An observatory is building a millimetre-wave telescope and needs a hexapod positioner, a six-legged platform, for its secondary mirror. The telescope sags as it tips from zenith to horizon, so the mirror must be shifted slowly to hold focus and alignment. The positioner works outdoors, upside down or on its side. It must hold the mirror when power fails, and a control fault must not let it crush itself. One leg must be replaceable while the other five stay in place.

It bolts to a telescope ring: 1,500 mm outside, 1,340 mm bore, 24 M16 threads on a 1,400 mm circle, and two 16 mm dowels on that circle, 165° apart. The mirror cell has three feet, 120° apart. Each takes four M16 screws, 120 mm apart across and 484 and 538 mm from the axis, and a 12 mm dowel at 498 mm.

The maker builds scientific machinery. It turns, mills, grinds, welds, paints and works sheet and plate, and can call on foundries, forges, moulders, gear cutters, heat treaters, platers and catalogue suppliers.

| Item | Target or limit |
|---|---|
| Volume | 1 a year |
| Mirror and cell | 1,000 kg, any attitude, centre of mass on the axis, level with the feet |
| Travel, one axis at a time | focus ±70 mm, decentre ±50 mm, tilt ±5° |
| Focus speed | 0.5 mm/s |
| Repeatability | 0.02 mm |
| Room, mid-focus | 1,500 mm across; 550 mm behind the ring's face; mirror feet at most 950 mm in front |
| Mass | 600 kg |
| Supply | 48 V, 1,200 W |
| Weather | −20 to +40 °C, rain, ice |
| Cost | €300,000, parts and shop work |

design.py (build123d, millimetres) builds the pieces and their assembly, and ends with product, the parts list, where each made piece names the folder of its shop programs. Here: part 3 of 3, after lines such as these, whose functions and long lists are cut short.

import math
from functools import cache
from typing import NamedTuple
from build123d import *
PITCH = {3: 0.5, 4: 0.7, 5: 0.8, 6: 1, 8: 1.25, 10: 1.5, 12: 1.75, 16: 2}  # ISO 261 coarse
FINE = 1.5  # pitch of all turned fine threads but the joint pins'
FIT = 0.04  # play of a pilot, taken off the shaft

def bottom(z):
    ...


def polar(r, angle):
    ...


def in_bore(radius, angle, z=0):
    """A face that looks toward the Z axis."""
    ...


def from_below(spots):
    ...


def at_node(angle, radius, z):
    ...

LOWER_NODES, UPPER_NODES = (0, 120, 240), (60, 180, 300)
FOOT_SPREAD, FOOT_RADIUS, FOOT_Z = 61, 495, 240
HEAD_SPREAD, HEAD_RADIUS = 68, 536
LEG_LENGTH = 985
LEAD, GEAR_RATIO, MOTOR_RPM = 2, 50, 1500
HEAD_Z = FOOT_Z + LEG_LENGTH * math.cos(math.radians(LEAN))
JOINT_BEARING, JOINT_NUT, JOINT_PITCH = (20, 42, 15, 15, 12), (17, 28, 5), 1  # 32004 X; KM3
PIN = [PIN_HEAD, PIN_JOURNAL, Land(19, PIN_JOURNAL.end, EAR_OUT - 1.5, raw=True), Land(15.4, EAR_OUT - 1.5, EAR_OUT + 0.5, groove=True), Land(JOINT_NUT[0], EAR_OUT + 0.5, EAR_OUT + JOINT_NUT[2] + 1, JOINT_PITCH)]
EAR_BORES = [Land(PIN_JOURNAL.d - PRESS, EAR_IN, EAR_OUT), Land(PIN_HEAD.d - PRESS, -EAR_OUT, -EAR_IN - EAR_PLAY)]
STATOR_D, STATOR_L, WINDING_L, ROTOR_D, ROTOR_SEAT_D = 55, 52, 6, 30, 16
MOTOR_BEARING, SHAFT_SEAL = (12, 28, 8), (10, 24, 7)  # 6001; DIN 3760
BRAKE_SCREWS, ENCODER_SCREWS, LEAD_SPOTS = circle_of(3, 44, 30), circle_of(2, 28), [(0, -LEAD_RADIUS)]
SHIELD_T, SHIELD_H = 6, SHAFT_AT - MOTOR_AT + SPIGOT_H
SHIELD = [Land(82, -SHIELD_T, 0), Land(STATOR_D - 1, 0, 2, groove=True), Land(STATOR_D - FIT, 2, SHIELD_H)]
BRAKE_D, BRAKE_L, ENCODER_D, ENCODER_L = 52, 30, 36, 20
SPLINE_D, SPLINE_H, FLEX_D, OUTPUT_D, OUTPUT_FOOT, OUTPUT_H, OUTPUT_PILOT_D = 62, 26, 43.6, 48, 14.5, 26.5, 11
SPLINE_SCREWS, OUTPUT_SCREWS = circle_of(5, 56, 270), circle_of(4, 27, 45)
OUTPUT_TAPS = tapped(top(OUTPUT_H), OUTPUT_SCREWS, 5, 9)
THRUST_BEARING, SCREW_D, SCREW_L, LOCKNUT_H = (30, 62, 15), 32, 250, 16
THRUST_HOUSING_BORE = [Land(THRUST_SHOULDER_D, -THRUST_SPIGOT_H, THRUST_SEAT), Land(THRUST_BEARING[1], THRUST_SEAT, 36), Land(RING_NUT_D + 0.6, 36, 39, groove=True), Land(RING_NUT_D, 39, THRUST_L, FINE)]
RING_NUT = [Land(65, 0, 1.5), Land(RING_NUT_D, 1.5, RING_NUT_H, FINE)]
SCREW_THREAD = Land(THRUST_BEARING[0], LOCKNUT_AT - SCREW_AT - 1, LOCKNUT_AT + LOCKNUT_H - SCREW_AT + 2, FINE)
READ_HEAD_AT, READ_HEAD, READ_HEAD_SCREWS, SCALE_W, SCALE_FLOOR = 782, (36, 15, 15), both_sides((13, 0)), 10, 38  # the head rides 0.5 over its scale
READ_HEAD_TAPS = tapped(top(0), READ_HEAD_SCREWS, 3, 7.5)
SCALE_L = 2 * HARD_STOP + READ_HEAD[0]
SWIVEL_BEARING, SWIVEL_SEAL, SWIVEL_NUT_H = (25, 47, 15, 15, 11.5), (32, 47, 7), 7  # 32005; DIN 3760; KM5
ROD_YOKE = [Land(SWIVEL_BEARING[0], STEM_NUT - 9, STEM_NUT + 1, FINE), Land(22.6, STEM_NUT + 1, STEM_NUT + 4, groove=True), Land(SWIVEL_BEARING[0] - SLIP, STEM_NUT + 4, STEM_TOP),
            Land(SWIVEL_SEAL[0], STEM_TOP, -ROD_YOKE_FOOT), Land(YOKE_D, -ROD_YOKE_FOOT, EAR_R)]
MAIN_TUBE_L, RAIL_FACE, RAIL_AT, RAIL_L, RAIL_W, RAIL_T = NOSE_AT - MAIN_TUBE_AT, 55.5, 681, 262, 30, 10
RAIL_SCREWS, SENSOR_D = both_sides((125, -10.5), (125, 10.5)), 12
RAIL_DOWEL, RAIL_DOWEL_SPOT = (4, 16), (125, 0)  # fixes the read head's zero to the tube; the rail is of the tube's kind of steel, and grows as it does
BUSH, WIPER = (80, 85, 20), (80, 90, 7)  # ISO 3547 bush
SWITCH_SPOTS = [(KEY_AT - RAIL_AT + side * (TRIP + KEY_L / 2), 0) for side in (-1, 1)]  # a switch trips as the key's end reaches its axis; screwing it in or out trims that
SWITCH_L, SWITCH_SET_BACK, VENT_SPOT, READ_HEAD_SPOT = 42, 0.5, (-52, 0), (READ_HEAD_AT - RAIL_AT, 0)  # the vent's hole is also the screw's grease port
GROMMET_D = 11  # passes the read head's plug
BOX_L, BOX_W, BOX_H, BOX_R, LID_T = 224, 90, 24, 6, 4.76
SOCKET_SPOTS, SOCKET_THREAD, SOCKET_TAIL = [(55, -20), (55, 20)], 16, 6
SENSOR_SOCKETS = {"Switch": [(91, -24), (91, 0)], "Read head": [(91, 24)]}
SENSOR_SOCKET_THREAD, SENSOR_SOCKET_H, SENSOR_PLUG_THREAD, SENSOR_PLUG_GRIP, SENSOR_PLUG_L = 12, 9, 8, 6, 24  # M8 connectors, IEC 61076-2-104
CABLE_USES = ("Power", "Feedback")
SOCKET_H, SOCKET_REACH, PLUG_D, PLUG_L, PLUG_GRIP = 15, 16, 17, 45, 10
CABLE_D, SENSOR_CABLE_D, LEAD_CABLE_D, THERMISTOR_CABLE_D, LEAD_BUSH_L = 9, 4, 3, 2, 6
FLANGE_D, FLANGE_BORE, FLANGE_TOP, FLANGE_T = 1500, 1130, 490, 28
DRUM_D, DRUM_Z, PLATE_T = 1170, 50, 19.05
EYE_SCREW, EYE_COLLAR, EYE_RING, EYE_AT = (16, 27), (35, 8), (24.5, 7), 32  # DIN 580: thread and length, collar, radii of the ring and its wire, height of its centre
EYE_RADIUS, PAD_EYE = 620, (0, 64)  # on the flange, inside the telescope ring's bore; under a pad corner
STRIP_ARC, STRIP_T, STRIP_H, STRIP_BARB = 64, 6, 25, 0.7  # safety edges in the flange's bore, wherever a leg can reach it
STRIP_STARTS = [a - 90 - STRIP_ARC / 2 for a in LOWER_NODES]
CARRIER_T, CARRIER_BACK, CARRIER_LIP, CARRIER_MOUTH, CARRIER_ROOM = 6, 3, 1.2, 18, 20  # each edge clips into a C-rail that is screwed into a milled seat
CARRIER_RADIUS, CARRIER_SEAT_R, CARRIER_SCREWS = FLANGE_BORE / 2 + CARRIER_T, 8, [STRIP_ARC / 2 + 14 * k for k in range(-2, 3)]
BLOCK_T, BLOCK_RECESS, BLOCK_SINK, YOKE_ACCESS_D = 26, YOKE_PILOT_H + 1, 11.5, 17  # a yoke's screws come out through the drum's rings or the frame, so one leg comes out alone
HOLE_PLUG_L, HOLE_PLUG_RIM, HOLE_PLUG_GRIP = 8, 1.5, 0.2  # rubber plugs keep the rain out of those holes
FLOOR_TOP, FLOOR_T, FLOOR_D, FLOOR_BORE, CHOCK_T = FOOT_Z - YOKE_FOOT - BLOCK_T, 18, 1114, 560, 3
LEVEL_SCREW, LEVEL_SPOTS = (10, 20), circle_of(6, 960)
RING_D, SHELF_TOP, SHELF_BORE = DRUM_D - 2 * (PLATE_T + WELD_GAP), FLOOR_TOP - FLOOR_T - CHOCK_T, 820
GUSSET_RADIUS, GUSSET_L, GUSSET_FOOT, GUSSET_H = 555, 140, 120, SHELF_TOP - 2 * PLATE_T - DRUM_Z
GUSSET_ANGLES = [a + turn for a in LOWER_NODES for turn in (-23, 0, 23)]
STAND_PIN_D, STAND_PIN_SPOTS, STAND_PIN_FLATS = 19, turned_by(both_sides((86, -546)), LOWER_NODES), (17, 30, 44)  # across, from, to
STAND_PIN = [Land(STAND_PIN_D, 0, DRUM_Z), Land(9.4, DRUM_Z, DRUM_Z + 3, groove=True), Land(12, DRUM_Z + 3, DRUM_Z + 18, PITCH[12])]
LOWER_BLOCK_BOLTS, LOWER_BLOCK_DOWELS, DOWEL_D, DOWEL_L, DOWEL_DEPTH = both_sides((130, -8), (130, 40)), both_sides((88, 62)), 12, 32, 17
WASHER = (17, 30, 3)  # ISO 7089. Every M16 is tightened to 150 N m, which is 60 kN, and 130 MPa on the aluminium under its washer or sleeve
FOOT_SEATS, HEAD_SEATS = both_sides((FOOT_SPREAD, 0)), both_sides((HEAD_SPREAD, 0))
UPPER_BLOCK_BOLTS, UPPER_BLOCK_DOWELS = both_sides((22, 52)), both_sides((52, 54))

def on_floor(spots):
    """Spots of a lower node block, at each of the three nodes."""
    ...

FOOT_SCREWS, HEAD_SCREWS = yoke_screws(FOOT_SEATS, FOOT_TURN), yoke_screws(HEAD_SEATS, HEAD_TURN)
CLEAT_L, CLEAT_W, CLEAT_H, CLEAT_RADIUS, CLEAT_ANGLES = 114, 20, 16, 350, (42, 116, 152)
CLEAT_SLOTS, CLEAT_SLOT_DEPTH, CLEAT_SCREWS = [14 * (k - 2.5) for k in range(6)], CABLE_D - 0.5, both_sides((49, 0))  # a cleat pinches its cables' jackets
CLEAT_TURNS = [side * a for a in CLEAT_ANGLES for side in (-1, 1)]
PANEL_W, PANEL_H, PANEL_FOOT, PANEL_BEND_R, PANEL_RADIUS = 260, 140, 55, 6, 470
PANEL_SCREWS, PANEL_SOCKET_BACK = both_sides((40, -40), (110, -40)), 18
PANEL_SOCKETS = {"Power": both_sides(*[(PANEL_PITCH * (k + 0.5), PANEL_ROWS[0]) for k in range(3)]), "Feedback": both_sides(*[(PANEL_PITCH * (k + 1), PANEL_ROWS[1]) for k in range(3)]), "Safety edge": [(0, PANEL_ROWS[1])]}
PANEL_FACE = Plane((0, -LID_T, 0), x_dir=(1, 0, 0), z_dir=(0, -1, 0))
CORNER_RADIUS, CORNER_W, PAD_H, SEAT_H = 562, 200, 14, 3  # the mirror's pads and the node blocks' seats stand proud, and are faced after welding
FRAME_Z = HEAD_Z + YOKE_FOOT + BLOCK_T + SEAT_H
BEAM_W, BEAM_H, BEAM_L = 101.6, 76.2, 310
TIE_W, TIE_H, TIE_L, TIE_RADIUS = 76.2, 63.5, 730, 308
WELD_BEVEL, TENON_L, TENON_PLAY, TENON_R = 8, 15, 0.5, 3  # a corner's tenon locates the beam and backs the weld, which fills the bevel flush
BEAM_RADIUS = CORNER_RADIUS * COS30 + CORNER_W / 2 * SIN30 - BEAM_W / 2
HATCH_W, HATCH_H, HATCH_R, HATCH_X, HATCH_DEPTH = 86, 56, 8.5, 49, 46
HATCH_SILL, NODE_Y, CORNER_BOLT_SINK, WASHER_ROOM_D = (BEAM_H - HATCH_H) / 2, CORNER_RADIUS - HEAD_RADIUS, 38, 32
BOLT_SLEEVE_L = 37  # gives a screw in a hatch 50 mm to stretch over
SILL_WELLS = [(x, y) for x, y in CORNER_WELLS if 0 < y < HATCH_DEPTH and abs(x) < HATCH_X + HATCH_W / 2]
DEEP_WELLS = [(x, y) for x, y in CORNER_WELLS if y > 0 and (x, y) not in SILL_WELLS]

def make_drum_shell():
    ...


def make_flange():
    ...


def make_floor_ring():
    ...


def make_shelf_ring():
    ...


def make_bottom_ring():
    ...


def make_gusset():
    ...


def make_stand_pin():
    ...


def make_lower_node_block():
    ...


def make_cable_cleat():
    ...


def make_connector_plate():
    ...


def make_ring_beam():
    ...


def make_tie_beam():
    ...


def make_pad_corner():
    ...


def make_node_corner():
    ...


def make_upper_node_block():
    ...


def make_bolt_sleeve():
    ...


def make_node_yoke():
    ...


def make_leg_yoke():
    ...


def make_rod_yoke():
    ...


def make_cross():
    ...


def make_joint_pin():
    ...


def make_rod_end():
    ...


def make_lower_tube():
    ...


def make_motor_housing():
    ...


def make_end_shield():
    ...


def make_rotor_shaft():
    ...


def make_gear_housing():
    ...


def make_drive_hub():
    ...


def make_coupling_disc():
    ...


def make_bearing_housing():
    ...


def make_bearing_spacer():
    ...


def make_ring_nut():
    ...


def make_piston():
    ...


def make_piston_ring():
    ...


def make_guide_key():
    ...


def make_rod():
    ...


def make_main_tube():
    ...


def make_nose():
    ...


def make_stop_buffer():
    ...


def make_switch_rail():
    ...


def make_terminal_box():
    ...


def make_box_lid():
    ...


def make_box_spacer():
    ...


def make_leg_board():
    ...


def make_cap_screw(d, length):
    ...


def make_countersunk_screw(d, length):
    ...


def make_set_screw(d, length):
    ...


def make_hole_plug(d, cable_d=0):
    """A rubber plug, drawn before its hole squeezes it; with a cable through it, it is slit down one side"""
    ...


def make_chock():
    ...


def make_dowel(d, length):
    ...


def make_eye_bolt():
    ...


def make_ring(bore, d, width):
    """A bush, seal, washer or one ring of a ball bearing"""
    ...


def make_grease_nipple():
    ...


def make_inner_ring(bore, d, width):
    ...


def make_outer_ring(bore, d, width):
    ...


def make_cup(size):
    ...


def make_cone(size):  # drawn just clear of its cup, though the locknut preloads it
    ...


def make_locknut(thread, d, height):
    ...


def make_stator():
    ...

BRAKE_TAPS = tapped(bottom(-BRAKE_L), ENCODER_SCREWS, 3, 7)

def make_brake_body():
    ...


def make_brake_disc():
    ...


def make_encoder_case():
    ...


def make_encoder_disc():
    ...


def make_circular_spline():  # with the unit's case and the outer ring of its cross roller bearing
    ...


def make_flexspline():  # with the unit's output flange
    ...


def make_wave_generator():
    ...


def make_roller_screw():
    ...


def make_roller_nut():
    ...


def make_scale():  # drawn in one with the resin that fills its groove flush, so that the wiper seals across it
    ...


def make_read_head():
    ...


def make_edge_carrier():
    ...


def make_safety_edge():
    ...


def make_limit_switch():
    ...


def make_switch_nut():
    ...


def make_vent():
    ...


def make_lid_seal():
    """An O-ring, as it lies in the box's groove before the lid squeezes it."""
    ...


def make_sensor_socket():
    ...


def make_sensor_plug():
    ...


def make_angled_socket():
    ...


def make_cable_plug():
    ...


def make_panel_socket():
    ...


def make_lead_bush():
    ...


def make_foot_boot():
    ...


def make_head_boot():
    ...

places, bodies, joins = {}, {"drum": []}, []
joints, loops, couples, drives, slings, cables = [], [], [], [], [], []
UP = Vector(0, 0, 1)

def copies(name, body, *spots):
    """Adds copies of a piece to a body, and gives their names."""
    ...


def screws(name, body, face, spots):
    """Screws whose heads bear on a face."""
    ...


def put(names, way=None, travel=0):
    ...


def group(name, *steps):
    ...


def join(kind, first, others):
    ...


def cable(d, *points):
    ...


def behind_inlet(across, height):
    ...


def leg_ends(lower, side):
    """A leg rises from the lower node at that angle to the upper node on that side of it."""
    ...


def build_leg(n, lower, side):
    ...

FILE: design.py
def build_drum():
    """Shelf ring, gussets and bottom ring are welded first; the shell, jacked round on a spider, is lowered over them onto the same table."""
    shell, flange = copies("Drum shell", "drum", Pos(0, 0, DRUM_Z)), copies("Flange", "drum", Pos(0, 0, FLANGE_TOP - FLANGE_T))
    shelf, ring = copies("Shelf ring", "drum", Pos(0, 0, SHELF_TOP - PLATE_T)), copies("Bottom ring", "drum", Pos(0, 0, DRUM_Z))
    gussets = copies("Gusset", "drum", *[at_node(a, GUSSET_RADIUS, SHELF_TOP - PLATE_T) * Plane((PLATE_T / 2, 0, 0), x_dir=(0, 1, 0), z_dir=(-1, 0, 0)).location for a in GUSSET_ANGLES])
    join("weld", shell, shelf + ring + flange)  # TIG: the shelf ring from above, the bottom ring from below
    join("weld", shelf, gussets)
    join("weld", ring, gussets)
    floor, chocks = copies("Floor ring", "drum", Pos(0, 0, FLOOR_TOP - FLOOR_T)), copies("Chock", "drum", *[at_node(a, FOOT_RADIUS, SHELF_TOP) for a in LOWER_NODES])
    join("glue", shelf, chocks)
    join("glue", floor, chocks)
    panel = at_node(180, PANEL_RADIUS, FLOOR_TOP)
    cleats = [at_node(a, CLEAT_RADIUS, FLOOR_TOP) * Rot(0, 0, 90) for a in CLEAT_TURNS]
    dowels = screws("Dowel", "drum", Pos(0, 0, FLOOR_TOP - DOWEL_L / 2), on_floor(LOWER_BLOCK_DOWELS))
    join("press", floor, dowels)
    return [put(shelf), put(gussets, -UP, 20), put(ring, -UP, 30), put(shell, UP, 100), put(flange, UP, 20),
            put(copies("Eye bolt", "drum", *[at_node(a, EYE_RADIUS, FLANGE_TOP) for a in LOWER_NODES]), UP, 40),
            put(copies("Stand pin", "drum", *[Pos(*spot) for spot in STAND_PIN_SPOTS]), -UP, 30),
            group("floor", put(floor), put(dowels, UP, 30), put(screws("Levelling screw", "drum", Pos(0, 0, SHELF_TOP + LEVEL_SCREW[1]), LEVEL_SPOTS), UP, 30)),
            put(["@floor"], UP, 380), {"put": chocks, "in_place": "poured"},
            put(copies("Connector plate", "drum", panel), UP, 360), put(screws("Screw M6x20", "drum", panel * Pos(0, 0, LID_T), PANEL_SCREWS), UP, 360),
            *[put(screws(f"{use} inlet", "drum", panel * PANEL_FACE.location, spots), (0, 1, 0), 25) for use, spots in PANEL_SOCKETS.items()],
            put(copies("Cable cleat", "drum", *cleats), UP, 360), put([name for cleat in cleats for name in screws("Screw M6x30", "drum", cleat * Pos(0, 0, CLEAT_H), CLEAT_SCREWS)], UP, 360)]


def build_pair(k, angle):
    """Two legs on their lower node block, lowered into the drum together."""
    block = at_node(angle, FOOT_RADIUS, FLOOR_TOP)
    under, bolts = block * bottom(SHELF_TOP - PLATE_T - FLOOR_TOP).location, from_below(LOWER_BLOCK_BOLTS)
    plugs = screws("Hole plug", "drum", under, from_below(FOOT_SCREWS))
    join("press", ["Shelf ring-1"], plugs)
    legs = [build_leg(2 * k + 1 + (side > 0), angle, side) for side in (-1, 1)]
    return [group(f"pair {k + 1}", *legs, put(copies("Lower node block", "drum", block)), *[put([f"@{leg['group']}"], UP, 20) for leg in legs],
                  put(screws("Screw M10x30", "drum", block * bottom(BLOCK_SINK).location, from_below(FOOT_SCREWS)), -UP, 50)),
            put([f"@pair {k + 1}"], UP, 400), put(screws("Washer", "drum", under, bolts), -UP, 130), put(screws("Screw M16x70", "drum", under * Pos(0, 0, WASHER[2]), bolts), -UP, 130),
            {"put": plugs, "path": [(0, 0, -2 * HOLE_PLUG_L), (*polar(180, angle + 90), 0)]}]


def build_safety_edges():
    """Three strips in series; their cable is tied to mounts that are glued to the shell."""
    z, radius, wall = FLANGE_TOP - STRIP_H / 2, (FLANGE_BORE - STRIP_T) / 2, DRUM_D / 2 - PLATE_T - SENSOR_CABLE_D
    steps = []
    for start in STRIP_STARTS:
        carrier, strip = [copies(name, "drum", Pos(0, 0, z) * Rot(0, 0, start)) for name in ("Edge carrier", "Safety edge")]
        heads = [in_bore(CARRIER_RADIUS - CARRIER_BACK, start + a, z) for a in CARRIER_SCREWS]
        join("snap", strip, carrier)
        steps += [put(carrier, UP, 30), *[put(copies("Carrier screw", "drum", head), head.z_dir, 20) for head in heads], put(strip, (*polar(-1, start + STRIP_ARC / 2), 0), 10)]

    def along(angle, r=radius, height=z):
        return "drum", at_node(angle, r, height).position, (*polar(1, angle), 0)

    for node in LOWER_NODES[::2]:
        cable(SENSOR_CABLE_D, *[along(node + a) for a in range(STRIP_ARC // 2, 120 - STRIP_ARC // 2 + 1, 8)])
    end = LOWER_NODES[1] + STRIP_ARC / 2
    cable(SENSOR_CABLE_D, along(end), ("drum", at_node(end + 6, wall, z - 60).position, -UP), ("drum", at_node(end + 6, wall, FLOOR_TOP + 200).position, -UP),
          ("drum", at_node(165, CLEAT_RADIUS + 50, FLOOR_TOP + 160).position, (-1, 0, 0)), behind_inlet(*PANEL_SOCKETS["Safety edge"][0]))
    return steps


def build_frame():
    middle = FRAME_Z + BEAM_H / 2
    pads = copies("Pad corner", "frame", *[at_node(a, CORNER_RADIUS, FRAME_Z) for a in LOWER_NODES])
    corners = copies("Node corner", "frame", *[at_node(a, CORNER_RADIUS, FRAME_Z) for a in UPPER_NODES])
    beams = copies("Ring beam", "frame", *[at_node(a + side * 30, BEAM_RADIUS, middle) for a in LOWER_NODES for side in (-1, 1)])
    ties = copies("Tie beam", "frame", *[at_node(a, TIE_RADIUS, FRAME_Z - TIE_H / 2) for a in LOWER_NODES])
    eyes = [eye for a in LOWER_NODES for eye in screws("Eye bolt", "frame", at_node(a, CORNER_RADIUS, FRAME_Z) * bottom(0).location, from_below([PAD_EYE]))]
    for k in range(3):  # TIG: bevel welds right through the beams' walls, on the tenons; fillets on the ties
        join("weld", pads[k:], beams[2 * k:2 * k + 2])
        join("weld", ties[k:], beams[2 * k:2 * k + 2])
        join("weld", corners[k:], [beams[2 * k + 1], beams[(2 * k + 2) % 6]])
    ring = [name for k in range(3) for name in (beams[2 * k], pads[k], beams[2 * k + 1], corners[k])]
    slide_on = [put([name], (*polar(1, 60 * (k // 2) - 30), 0), 2 * TENON_L) for k, name in enumerate(ring)]  # two halves, closed along two opposite beams
    blocks = [at_node(a, HEAD_RADIUS, FRAME_Z - SEAT_H) for a in UPPER_NODES]
    names = copies("Upper node block", "frame", *[block * Pos(0, 0, -BLOCK_T) for block in blocks])
    dowels = [screws("Dowel", "frame", block * Pos(0, 0, -DOWEL_DEPTH), UPPER_BLOCK_DOWELS) for block in blocks]
    for name, pair in zip(names, dowels):
        join("press", [name], pair)

    def on_blocks(name, z, spots):
        return [screw for block in blocks for screw in screws(name, "frame", block * Pos(0, 0, z), spots)]

    roof, sill, plugging = SEAT_H + BEAM_H, SEAT_H + HATCH_SILL, []
    for name, block, angle in zip(corners, blocks, UPPER_NODES):
        corner = at_node(angle, CORNER_RADIUS, FRAME_Z)
        on_top = screws("Hole plug", "frame", corner * Pos(0, 0, BEAM_H), DEEP_WELLS) + screws("Counterbore plug", "frame", block * Pos(0, 0, roof), UPPER_BLOCK_BOLTS)
        in_hatch = screws("Hole plug", "frame", corner * Pos(0, 0, HATCH_SILL), SILL_WELLS)
        join("press", [name], on_top + in_hatch)
        plugging += [put(on_top, UP, 15), {"put": in_hatch, "path": [(0, 0, 2 * HOLE_PLUG_L), (*polar(HATCH_DEPTH, angle - 90), 0)]}]
    return [put(names, UP, 20), put(on_blocks("Screw M10x30", -BLOCK_SINK, HEAD_SCREWS), UP, 50), put(sum(dowels, []), UP, 30),
            group("frame", group("half frame", put([ring[7]]), *slide_on[8:]), put(ring[:1]), *slide_on[1:7], {**slide_on[7], "put": ["@half frame"]}, put(ties, -UP, 20), put(eyes, -UP, 40)), put(["@frame"], UP, 100),
            put(on_blocks("Washer", roof - CORNER_BOLT_SINK, UPPER_BLOCK_BOLTS), UP, 50), put(on_blocks("Screw M16x70", roof - CORNER_BOLT_SINK + WASHER[2], UPPER_BLOCK_BOLTS), UP, 110),
            put(on_blocks("Bolt sleeve", sill, HEAD_SEATS), UP, 80), put(on_blocks("Screw M16x70", sill + BOLT_SLEEVE_L, HEAD_SEATS), UP, 110), *plugging]


if __name__ == "__main__":
    order = build_drum() + [step for k, angle in enumerate(LOWER_NODES) for step in build_pair(k, angle)] + build_safety_edges() + build_frame()

    assembly = Compound(children=[
        *[at * make_drum_shell() for at in places["Drum shell"]],  # Drum shell
        *[at * make_flange() for at in places["Flange"]],  # Flange
        *[at * make_floor_ring() for at in places["Floor ring"]],  # Floor ring
        *[at * make_shelf_ring() for at in places["Shelf ring"]],  # Shelf ring
        *[at * make_bottom_ring() for at in places["Bottom ring"]],  # Bottom ring
        *[at * make_gusset() for at in places["Gusset"]],  # Gusset
        *[at * make_stand_pin() for at in places["Stand pin"]],  # Stand pin
        *[at * make_lower_node_block() for at in places["Lower node block"]],  # Lower node block
        *[at * make_cable_cleat() for at in places["Cable cleat"]],  # Cable cleat
        *[at * make_connector_plate() for at in places["Connector plate"]],  # Connector plate
        *[at * make_ring_beam() for at in places["Ring beam"]],  # Ring beam
        *[at * make_tie_beam() for at in places["Tie beam"]],  # Tie beam
        *[at * make_pad_corner() for at in places["Pad corner"]],  # Pad corner
        *[at * make_node_corner() for at in places["Node corner"]],  # Node corner
        *[at * make_upper_node_block() for at in places["Upper node block"]],  # Upper node block
        *[at * make_bolt_sleeve() for at in places["Bolt sleeve"]],  # Bolt sleeve
        *[at * make_node_yoke() for at in places["Node yoke"]],  # Node yoke
        *[at * make_leg_yoke() for at in places["Leg yoke"]],  # Leg yoke
        *[at * make_rod_yoke() for at in places["Rod yoke"]],  # Rod yoke
        *[at * make_cross() for at in places["Cross"]],  # Cross
        *[at * make_joint_pin() for at in places["Joint pin"]],  # Joint pin
        *[at * make_rod_end() for at in places["Rod end"]],  # Rod end
        *[at * make_lower_tube() for at in places["Lower tube"]],  # Lower tube
        *[at * make_motor_housing() for at in places["Motor housing"]],  # Motor housing
        *[at * make_end_shield() for at in places["End shield"]],  # End shield
        *[at * make_rotor_shaft() for at in places["Rotor shaft"]],  # Rotor shaft
        *[at * make_gear_housing() for at in places["Gear housing"]],  # Gear housing
        *[at * make_drive_hub() for at in places["Drive hub"]],  # Drive hub
        *[at * make_coupling_disc() for at in places["Coupling disc"]],  # Coupling disc
        *[at * make_bearing_housing() for at in places["Bearing housing"]],  # Bearing housing
        *[at * make_bearing_spacer() for at in places["Bearing spacer"]],  # Bearing spacer
        *[at * make_ring_nut() for at in places["Ring nut"]],  # Ring nut
        *[at * make_piston() for at in places["Piston"]],  # Piston
        *[at * make_piston_ring() for at in places["Piston ring"]],  # Piston ring
        *[at * make_guide_key() for at in places["Guide key"]],  # Guide key
        *[at * make_rod() for at in places["Rod"]],  # Rod
        *[at * make_main_tube() for at in places["Main tube"]],  # Main tube
        *[at * make_nose() for at in places["Nose"]],  # Nose
        *[at * make_stop_buffer() for at in places["Stop buffer"]],  # Stop buffer
        *[at * make_switch_rail() for at in places["Switch rail"]],  # Switch rail
        *[at * make_terminal_box() for at in places["Terminal box"]],  # Terminal box
        *[at * make_box_lid() for at in places["Box lid"]],  # Box lid
        *[at * make_box_spacer() for at in places["Box spacer"]],  # Box spacer
        *[at * make_leg_board() for at in places["Leg board"]],  # Leg board
        *[at * make_cup(JOINT_BEARING) for at in places["Joint bearing cup"]],  # Joint bearing cup
        *[at * make_cone(JOINT_BEARING) for at in places["Joint bearing cone"]],  # Joint bearing cone
        *[at * make_locknut(*JOINT_NUT) for at in places["Joint locknut"]],  # Joint locknut
        *[at * make_grease_nipple() for at in places["Grease nipple"]],  # Grease nipple
        *[at * make_ring(*SWIVEL_SEAL) for at in places["Swivel seal"]],  # Swivel seal
        *[at * make_cup(SWIVEL_BEARING) for at in places["Swivel bearing cup"]],  # Swivel bearing cup
        *[at * make_cone(SWIVEL_BEARING) for at in places["Swivel bearing cone"]],  # Swivel bearing cone
        *[at * make_locknut(SWIVEL_BEARING[0], 38, SWIVEL_NUT_H) for at in places["Swivel locknut"]],  # Swivel locknut
        *[at * make_inner_ring(*MOTOR_BEARING) for at in places["Motor bearing inner ring"]],  # Motor bearing inner ring
        *[at * make_outer_ring(*MOTOR_BEARING) for at in places["Motor bearing outer ring"]],  # Motor bearing outer ring
        *[at * make_inner_ring(*THRUST_BEARING) for at in places["Thrust bearing inner ring"]],  # Thrust bearing inner ring
        *[at * make_outer_ring(*THRUST_BEARING) for at in places["Thrust bearing outer ring"]],  # Thrust bearing outer ring
        *[at * make_locknut(THRUST_BEARING[0], 45, LOCKNUT_H) for at in places["Screw locknut"]],  # Screw locknut
        *[at * make_stator() for at in places["Stator"]],  # Stator
        *[at * make_ring(ROTOR_SEAT_D, ROTOR_D, STATOR_L - 2 * WINDING_L) for at in places["Rotor"]],  # Rotor
        *[at * make_ring(*SHAFT_SEAL) for at in places["Shaft seal"]],  # Shaft seal
        *[at * make_brake_body() for at in places["Brake"]],  # Brake
        *[at * make_brake_disc() for at in places["Brake disc"]],  # Brake disc
        *[at * make_encoder_case() for at in places["Encoder"]],  # Encoder
        *[at * make_encoder_disc() for at in places["Encoder disc"]],  # Encoder disc
        *[at * make_circular_spline() for at in places["Circular spline"]],  # Circular spline
        *[at * make_flexspline() for at in places["Flexspline"]],  # Flexspline
        *[at * make_wave_generator() for at in places["Wave generator"]],  # Wave generator
        *[at * make_roller_screw() for at in places["Roller screw"]],  # Roller screw
        *[at * make_roller_nut() for at in places["Roller nut"]],  # Roller nut
        *[at * make_ring(BUSH[0] + FIT, *BUSH[1:]) for at in places["Guide bush"]],  # Guide bush
        *[at * make_ring(*WIPER) for at in places["Wiper"]],  # Wiper
        *[at * make_scale() for at in places["Scale"]],  # Scale
        *[at * make_read_head() for at in places["Read head"]],  # Read head
        *[at * make_limit_switch() for at in places["Limit switch"]],  # Limit switch
        *[at * make_switch_nut() for at in places["Switch nut"]],  # Switch nut
        *[at * make_vent() for at in places["Vent"]],  # Vent
        *[at * make_lid_seal() for at in places["Lid seal"]],  # Lid seal
        *[at * make_hole_plug(GROMMET_D, SENSOR_CABLE_D) for at in places["Cable grommet"]],  # Cable grommet
        *[at * make_sensor_socket() for at in places["Switch socket"]],  # Switch socket
        *[at * make_sensor_socket() for at in places["Read head socket"]],  # Read head socket
        *[at * make_sensor_plug() for at in places["Switch plug"]],  # Switch plug
        *[at * make_sensor_plug() for at in places["Read head plug"]],  # Read head plug
        *[at * make_angled_socket() for at in places["Power socket"]],  # Power socket
        *[at * make_angled_socket() for at in places["Feedback socket"]],  # Feedback socket
        *[at * make_cable_plug() for at in places["Power plug"]],  # Power plug
        *[at * make_cable_plug() for at in places["Feedback plug"]],  # Feedback plug
        *[at * make_panel_socket() for at in places["Power inlet"]],  # Power inlet
        *[at * make_panel_socket() for at in places["Feedback inlet"]],  # Feedback inlet
        *[at * make_panel_socket() for at in places["Safety edge inlet"]],  # Safety edge inlet
        *[at * make_edge_carrier() for at in places["Edge carrier"]],  # Edge carrier
        *[at * make_safety_edge() for at in places["Safety edge"]],  # Safety edge
        *[at * make_lead_bush() for at in places["Lead bush"]],  # Lead bush
        *[at * make_foot_boot() for at in places["Foot boot"]],  # Foot boot
        *[at * make_head_boot() for at in places["Head boot"]],  # Head boot
        *[at * make_chock() for at in places["Chock"]],  # Chock
        *[at * make_hole_plug(YOKE_ACCESS_D) for at in places["Hole plug"]],  # Hole plug
        *[at * make_hole_plug(WASHER_ROOM_D) for at in places["Counterbore plug"]],  # Counterbore plug
        *[at * make_dowel(DOWEL_D, DOWEL_L) for at in places["Dowel"]],  # Dowel
        *[at * make_dowel(*RAIL_DOWEL) for at in places["Rail dowel"]],  # Rail dowel
        *[at * make_eye_bolt() for at in places["Eye bolt"]],  # Eye bolt
        *[at * make_ring(*WASHER) for at in places["Washer"]],  # Washer
        *[at * make_set_screw(*LEVEL_SCREW) for at in places["Levelling screw"]],  # Levelling screw
        *[at * make_countersunk_screw(4, 12) for at in places["Carrier screw"]],  # Carrier screw
        *[at * make_cap_screw(8, 180) for at in places["Tie screw"]],  # Tie screw
        *[at * make_cap_screw(3, 6) for at in places["Screw M3x6"]],  # Screw M3x6
        *[at * make_cap_screw(3, 12) for at in places["Screw M3x12"]],  # Screw M3x12
        *[at * make_cap_screw(3, 16) for at in places["Screw M3x16"]],  # Screw M3x16
        *[at * make_cap_screw(3, 25) for at in places["Screw M3x25"]],  # Screw M3x25
        *[at * make_cap_screw(3, 40) for at in places["Screw M3x40"]],  # Screw M3x40
        *[at * make_cap_screw(4, 10) for at in places["Shaft screw, thread lock"]],  # Shaft screw, thread lock
        *[at * make_cap_screw(4, 12) for at in places["Screw M4x12"]],  # Screw M4x12
        *[at * make_cap_screw(4, 16) for at in places["Screw M4x16"]],  # Screw M4x16
        *[at * make_cap_screw(4, 20) for at in places["Screw M4x20"]],  # Screw M4x20
        *[at * make_cap_screw(5, 16) for at in places["Screw M5x16"]],  # Screw M5x16
        *[at * make_cap_screw(5, 30) for at in places["Screw M5x30"]],  # Screw M5x30
        *[at * make_cap_screw(5, 50) for at in places["Screw M5x50"]],  # Screw M5x50
        *[at * make_cap_screw(5, 120) for at in places["Screw M5x120"]],  # Screw M5x120
        *[at * make_cap_screw(6, 20) for at in places["Screw M6x20"]],  # Screw M6x20
        *[at * make_cap_screw(6, 30) for at in places["Screw M6x30"]],  # Screw M6x30
        *[at * make_cap_screw(6, 50) for at in places["Screw M6x50"]],  # Screw M6x50
        *[at * make_cap_screw(10, 30) for at in places["Screw M10x30"]],  # Screw M10x30
        *[at * make_cap_screw(16, 70) for at in places["Screw M16x70"]],  # Screw M16x70
    ])

    AL_SHEET, AL_BAR, GREY, BLACK = "aluminium 5052-H32", "aluminium 6061-T6", "#8e908e paint", "black paint"
    C45, ALLOY, STAINLESS_BAR, STAINLESS_TUBE = "steel C45", "alloy steel 42CrMo4", "stainless steel 303", "stainless steel 304"
    BRONZE, NBR, EPDM = "phosphor bronze", "rubber NBR", "rubber EPDM"
    MADE = {
        "Drum shell": (AL_SHEET, "aluminium"),
        "Flange": (AL_SHEET, "aluminium"),
        "Floor ring": (AL_SHEET, "aluminium"),
        "Shelf ring": (AL_SHEET, "aluminium"),
        "Bottom ring": (AL_SHEET, "aluminium"),
        "Gusset": (AL_SHEET, "aluminium"),
        "Stand pin": (STAINLESS_BAR, "stainless steel"),
        "Lower node block": (C45, BLACK),
        "Cable cleat": (AL_BAR, "aluminium"),
        "Connector plate": (AL_SHEET, "aluminium"),
        "Ring beam": (AL_BAR, GREY),
        "Tie beam": (AL_BAR, GREY),
        "Pad corner": (AL_BAR, GREY),
        "Node corner": (AL_BAR, GREY),
        "Upper node block": (C45, "zinc steel"),
        "Bolt sleeve": (C45, "blackened steel"),
        "Node yoke": (ALLOY, BLACK),
        "Leg yoke": (ALLOY, "blackened steel"),
        "Rod yoke": (ALLOY, "blackened steel"),
        "Cross": (ALLOY, "blackened steel"),
        "Joint pin": (ALLOY, "blackened steel"),
        "Rod end": (ALLOY, "blackened steel"),
        "Lower tube": (STAINLESS_TUBE, "stainless steel"),
        "Motor housing": (C45, BLACK),
        "End shield": (STAINLESS_BAR, "stainless steel"),
        "Rotor shaft": (ALLOY, "steel"),
        "Gear housing": (STAINLESS_BAR, "stainless steel"),
        "Drive hub": (ALLOY, "steel"),
        "Coupling disc": (BRONZE, "bronze"),
        "Bearing housing": (STAINLESS_BAR, "stainless steel"),
        "Bearing spacer": (ALLOY, "steel"),
        "Ring nut": (C45, "blackened steel"),
        "Piston": (C45, "blackened steel"),
        "Piston ring": (BRONZE, "bronze"),
        "Guide key": (BRONZE, "bronze"),
        "Rod": (C45, "chrome"),
        "Main tube": (STAINLESS_TUBE, "stainless steel"),
        "Nose": (STAINLESS_BAR, "stainless steel"),
        "Stop buffer": (NBR, "black rubber"),
        "Switch rail": (STAINLESS_BAR, "stainless steel"),
        "Terminal box": (AL_BAR, "aluminium"),
        "Box lid": (AL_SHEET, "aluminium"),
        "Box spacer": (AL_BAR, "aluminium"),
        "Leg board": ("FR4", "green plastic"),
    }

    def thread(male, d, pitch, start, end, x=0, y=0):
        return {"male": male, "d": d, "pitch": pitch, "from": [x, y, start], "to": [x, y, end]}

    def threads_of(lands, male):
        return [thread(male, land.d, land.pitch, land.start, land.end) for land in lands if land.pitch]

    def unit(name, grams, finish="steel", material="steel", **more):
        return {"bought": name, "grams": grams, "finish": finish, "material": material, **more}

    PLUG_THREAD = {"male": True, "d": PLUG_D, "pitch": 1, "from": [-SOCKET_REACH, 0, SOCKET_H], "to": [-SOCKET_REACH - PLUG_GRIP, 0, SOCKET_H]}

    PLANNED_THREADS = {
        "Rod yoke": threads_of(ROD_YOKE, True), "Joint pin": threads_of(PIN, True), "Ring nut": threads_of(RING_NUT, True), "Bearing housing": threads_of(THRUST_HOUSING_BORE, False),
        "Stand pin": threads_of(STAND_PIN, True), "Bottom ring": [thread(False, 12, PITCH[12], 0, PLATE_T, x, y) for x, y in STAND_PIN_SPOTS],
        "Switch rail": [thread(False, SENSOR_D, 1, 0, RAIL_T, x, y) for x, y in SWITCH_SPOTS],
    }
    MOTOR = "frameless brushless servo motor 55 x 52, 48 V 200 W, 0.64 N m, 0.13 N m/A, 3000 rpm, with thermistor"
    GEAR = "strain wave gear unit CSD-17-50-2UH, size 17, 50:1, with cross roller output bearing, wave generator bored to order, grease for -40 C"  # every second screw hole is drawn and used
    SCREW = f"recirculating roller screw {SCREW_D} x {LEAD}, preloaded flange nut, ends machined to order, grease for -40 C"
    BRAKE = "spring-applied brake 24 V 6 W, 1 N m"
    ENCODER = "absolute rotary encoder 36 mm, 17 bit, 5 V"
    THRUST = "angular contact thrust ball bearing 30TAC62, 30 x 62 x 15, matched back to back"
    POLES = list(zip(CABLE_USES, ("4 poles, 630 V 14 A", "17 poles, 60 V 3.6 A")))
    SENSOR_POLES = list(zip(SENSOR_SOCKETS, ("3 poles, 60 V 3 A", "6 poles, 30 V 1.5 A")))
    SENSOR_SOCKET_THREADS = [thread(True, SENSOR_SOCKET_THREAD, FINE, 0, -SOCKET_TAIL), thread(False, SENSOR_PLUG_THREAD, 1, SENSOR_SOCKET_H, SENSOR_SOCKET_H - SENSOR_PLUG_GRIP - 2)]
    BOUGHT = {
        "Joint bearing cup": unit("tapered roller bearing 32004, 20 x 42 x 15", 36),
        "Joint bearing cone": unit("tapered roller bearing 32004, 20 x 42 x 15", 62),
        "Joint locknut": unit("self-locking bearing locknut M17 x 1, size of KM3", 13, threads=[thread(False, JOINT_NUT[0], JOINT_PITCH, 0, JOINT_NUT[2])]),
        "Grease nipple": unit("grease nipple DIN 71412 A, M6, stainless", 3, "stainless steel", "stainless steel", threads=[thread(True, 6, PITCH[6], 0, -5.5)]),
        "Swivel seal": unit("radial shaft seal 32 x 47 x 7 NBR for -40 C", 14, "black rubber", NBR),
        "Swivel bearing cup": unit("tapered roller bearing 32005, 25 x 47 x 15", 40),
        "Swivel bearing cone": unit("tapered roller bearing 32005, 25 x 47 x 15", 70),
        "Swivel locknut": unit("self-locking bearing locknut M25 x 1.5, size of KM5", 28, threads=[thread(False, SWIVEL_BEARING[0], FINE, 0, SWIVEL_NUT_H)]),
        "Motor bearing inner ring": {"bought": "BEARING 6001"},
        "Motor bearing outer ring": {"bought": "BEARING 6001"},
        "Thrust bearing inner ring": unit(THRUST, 70),
        "Thrust bearing outer ring": unit(THRUST, 155),
        "Screw locknut": unit("self-locking precision locknut M30 x 1.5", 105, threads=[thread(False, THRUST_BEARING[0], FINE, 0, LOCKNUT_H)]),
        "Stator": unit(MOTOR, 480, "copper"),
        "Rotor": unit(MOTOR, 150),
        "Shaft seal": unit("radial shaft seal 10 x 24 x 7 NBR for -40 C", 5, "black rubber", NBR),
        "Brake": unit(BRAKE, 330, threads=[thread(False, 3, PITCH[3], -BRAKE_L, BRAKE_TAPS.depth - BRAKE_L, x, y) for x, y in ENCODER_SCREWS]),
        "Brake disc": unit(BRAKE, 25),
        "Encoder": unit(ENCODER, 40, "black plastic", "aluminium"),
        "Encoder disc": unit(ENCODER, 8),
        "Circular spline": unit(GEAR, 240),
        "Flexspline": unit(GEAR, 160, threads=[thread(False, 5, PITCH[5], OUTPUT_H, OUTPUT_H - OUTPUT_TAPS.depth, x, y) for x, y in OUTPUT_SCREWS]),
        "Wave generator": unit(GEAR, 60),
        "Roller screw": unit(SCREW, 2030, threads=threads_of([SCREW_THREAD], True)),
        "Roller nut": unit(SCREW, 1030),
        "Guide bush": unit("PTFE-faced wrapped plain bush 80 x 85 x 20", 100, "bronze", "bronze"),
        "Wiper": unit("rod wiper seal 80 x 90 x 7 NBR for -40 C", 15, "black rubber", NBR),
        "Scale": unit(f"absolute magnetic scale strip {SCALE_W} x {SCALE_L}", 13, "black plastic"),
        "Read head": unit("absolute magnetic linear encoder read head 24 V, 36 x 15 x 15, with cable", 40, "aluminium", "aluminium",
                          threads=[thread(False, 3, PITCH[3], 0, -READ_HEAD_TAPS.depth, x, y) for x, y in READ_HEAD_SCREWS]),
        "Edge carrier": unit("anodised aluminium C-rail 25 x 6 for a safety edge, rolled and countersunk to order", 170, "aluminium", "aluminium"),
        "Safety edge": unit("pressure-sensitive safety edge strip 25 x 6 with a clip foot, 24 V, two leads at each end", 145, "#a4a6a4 plastic", EPDM),
        "Limit switch": unit("inductive proximity limit switch M12 x 1, flush, 4 mm on all metals, 24 V PNP NC, with cable", 35, "chrome", "stainless steel", threads=[thread(True, SENSOR_D, 1, 0, SWITCH_L - 8)]),
        "Switch nut": {"bought": "ISO4035 M12x1"},
        "Vent": unit("filtered breather vent M12 x 1.5", 15, "stainless steel", "stainless steel", threads=[thread(True, 12, FINE, 0, -8)]),
        "Lid seal": unit("O-ring 175 x 2, EPDM 70", 2, "black rubber", EPDM),
        "Cable grommet": unit("slit cable grommet for an 11 mm hole and a 4 mm cable, EPDM", 1, "black rubber", EPDM),
        **{f"{use} socket": unit(f"M8 panel socket connector, keyed, {poles}, with a 150 mm tail", 9, "chrome", "stainless steel", threads=SENSOR_SOCKET_THREADS) for use, poles in SENSOR_POLES},
        **{f"{use} plug": unit(f"M8 cable plug connector, keyed, {poles}, moulded on with strain relief", 6, "black plastic", "TPU", threads=[thread(True, SENSOR_PLUG_THREAD, 1, 0, -SENSOR_PLUG_GRIP)])
           for use, poles in SENSOR_POLES},
        **{f"{use} socket": unit(f"M17 rotatable angled socket connector, keyed, {poles}, with a 150 mm tail", 55, "chrome", "stainless steel", threads=[thread(True, SOCKET_THREAD, FINE, 0, -SOCKET_TAIL), PLUG_THREAD])
           for use, poles in POLES},
        **{f"{use} plug": unit(f"M17 cable plug with coupling ring and cable clamp, keyed, {poles}", 60, "chrome", "stainless steel", threads=[thread(False, PLUG_D, 1, 0, -PLUG_GRIP)]) for use, poles in POLES},
        **{f"{use} inlet": unit(f"M17 bulkhead socket connector with cable clamp, keyed, {poles}", 45, "chrome", "stainless steel", threads=[thread(True, SOCKET_THREAD, FINE, 0, -8)])
           for use, poles in POLES + [("Safety edge", "7 poles, 60 V 3.6 A")]},
        "Lead bush": unit("insulating cable bush (grommet) for a 15 mm hole, nylon", 1, "black plastic", "PA6"),
        "Foot boot": unit("wrap-round joint boot, rubber-coated fabric, cuffs 94 and 94, with two band clamps", 190, "black rubber", EPDM),
        "Head boot": unit("wrap-round bellows boot, rubber-coated fabric, cuffs 94 and 116, stroke 160, with a breather and two band clamps", 360, "black rubber", EPDM),
        "Chock": unit("pourable metal-filled epoxy chocking resin", 160, "grey plastic", "epoxy resin"),
        "Hole plug": unit(f"push-in blanking cap for a {YOKE_ACCESS_D} mm hole, EPDM", 3, "#8e908e plastic", EPDM),
        "Counterbore plug": unit(f"push-in blanking cap for a {WASHER_ROOM_D} mm hole, EPDM", 9, "#8e908e plastic", EPDM),
        "Dowel": {"bought": f"ISO2338 {DOWEL_D}x{DOWEL_L}"},
        "Rail dowel": {"bought": "ISO2338 {}x{}".format(*RAIL_DOWEL)},
        "Levelling screw": {"bought": "ISO4026 M{}x{}".format(*LEVEL_SCREW)},
        "Carrier screw": {"bought": "ISO10642 M4x12"},
        "Washer": {"bought": "ISO7089 M16"},
        "Eye bolt": unit("lifting eye bolt DIN 580 M16, galvanised", 280, "zinc steel", threads=[thread(True, EYE_SCREW[0], PITCH[EYE_SCREW[0]], 0, -EYE_SCREW[1])]),
        "Tie screw": {"bought": "ISO4762 M8x180"},
        "Shaft screw, thread lock": {"bought": "ISO4762 M4x10"},
        **{name: {"bought": name.replace("Screw", "ISO4762")} for name in places if name.startswith("Screw M")},
    }

    FORK_SIZES = [{"at": [(bore.start + bore.end) / 2, 0, 0], "d": bore.d, "size": "H6"} for bore in EAR_BORES]
    TOLERANCES = {**{yoke: {"features": FORK_SIZES} for yoke in ("Node yoke", "Leg yoke", "Rod yoke")},
                  "Motor housing": {"features": [{"at": [0, 0, 0], "d": STATOR_D, "size": "H7"}]}, "End shield": {"features": [{"at": [0, 0, SHIELD_H / 2], "d": SHIELD[-1].d, "size": "h7"}]}}

    def pose(shift=(0, 0, 0), tilt=(0, 0, 0)):
        """The travel of each leg that gives the frame this shift, and this tilt about its middle, to within 0.1 mm."""
        move = Pos(0, 0, HEAD_Z) * Location(shift, tilt) * Pos(0, 0, -HEAD_Z)
        ends = [leg_ends(angle, side) for angle in LOWER_NODES for side in (-1, 1)]
        return {f"leg {n}": round(((move * Pos(head)).position - foot).length - LEG_LENGTH, 1) + 0.0 for n, (foot, head) in enumerate(ends, 1)}

    product = {
        "name": "Hexapod positioner robot for a telescope's secondary mirror",
        "yearly": 1,
        "pieces": {**{name: {"folder": name.lower().replace(" ", "_"), "material": material, "finish": finish, **({"threads": PLANNED_THREADS[name]} if name in PLANNED_THREADS else {})}
                      for name, (material, finish) in MADE.items()}, **BOUGHT},
        "bodies": bodies, "joins": joins, "joints": joints, "loops": loops, "couples": couples, "slings": slings, "drives": drives,
        "tools": [{"on": "Pad corner-1", "at": [0, 0, FRAME_Z + BEAM_H + PAD_H], "payload_kg": 1000}],  # on the mirror's axis, level with the three pads that share the load
        # The cabinet, with its six amplifiers and a two-channel emergency stop that cuts their torque and drops the brakes, plugs into the connector plate.
        # Rails of each leg: 48 V, limited to 3.7 A, from its amplifier; 24 V, 0.5 A from the cabinet's supply; 5 V, 0.2 A from the amplifier's encoder port.
        # Motor: three-phase amplifier, power cable 4 x 1.5 mm2, power socket (whose earth pin is bonded to its shell), leg board, stator lead.
        # Brake (24 V, 0.25 A): the amplifier's brake output, feedback cable, leg board, brake lead.
        # Rotary encoder (5 V): the amplifier's first encoder port, feedback cable, leg board, encoder lead.
        # Thermistor: the amplifier's temperature input, feedback cable, leg board, its own lead.
        # Read head (24 V): the amplifier's second encoder port, feedback cable, leg board, a socket in the lid, its own cable.
        # Two limit switches (24 V, closed in range): the controller's limit inputs and a relay each, feedback cable, leg board, sockets in the lid, their own cables.
        # Each of these relays has a contact in both channels of the stop circuit, in series with the edge relay's. A held key bridges them, but not the edge relay.
        # Three safety edges (24 V, in series, closed by an 8k2 resistor in the last): the stop circuit's edge relay, their own inlet, their cable along the shell.
        "cables": cables,
        "order": order, "tolerances": TOLERANCES,
        "show": [{"move": pose((0, 0, 75)), "seconds": 1.5},  # focus
                 {"move": pose((55, 0, -25), (0, 6, 0)), "seconds": 1.7}, {"move": pose((-30, -50, 0), (5, -3, 0)), "seconds": 1.6},  # decentre with tilt, against coma
                 {"move": pose(), "seconds": 1.2}],
        "carries": [{"on": ["Pad corner-1", "Pad corner-2", "Pad corner-3"], "newtons": 9810}],
        "stands": False, "mounted": ["Flange-1"], "part_of": "millimetre-wave telescope",
        "spec": {"grams": 600000, "volts": 48, "watts": 1200, "use": "outdoor", "celsius": [-20, 40]},
    }
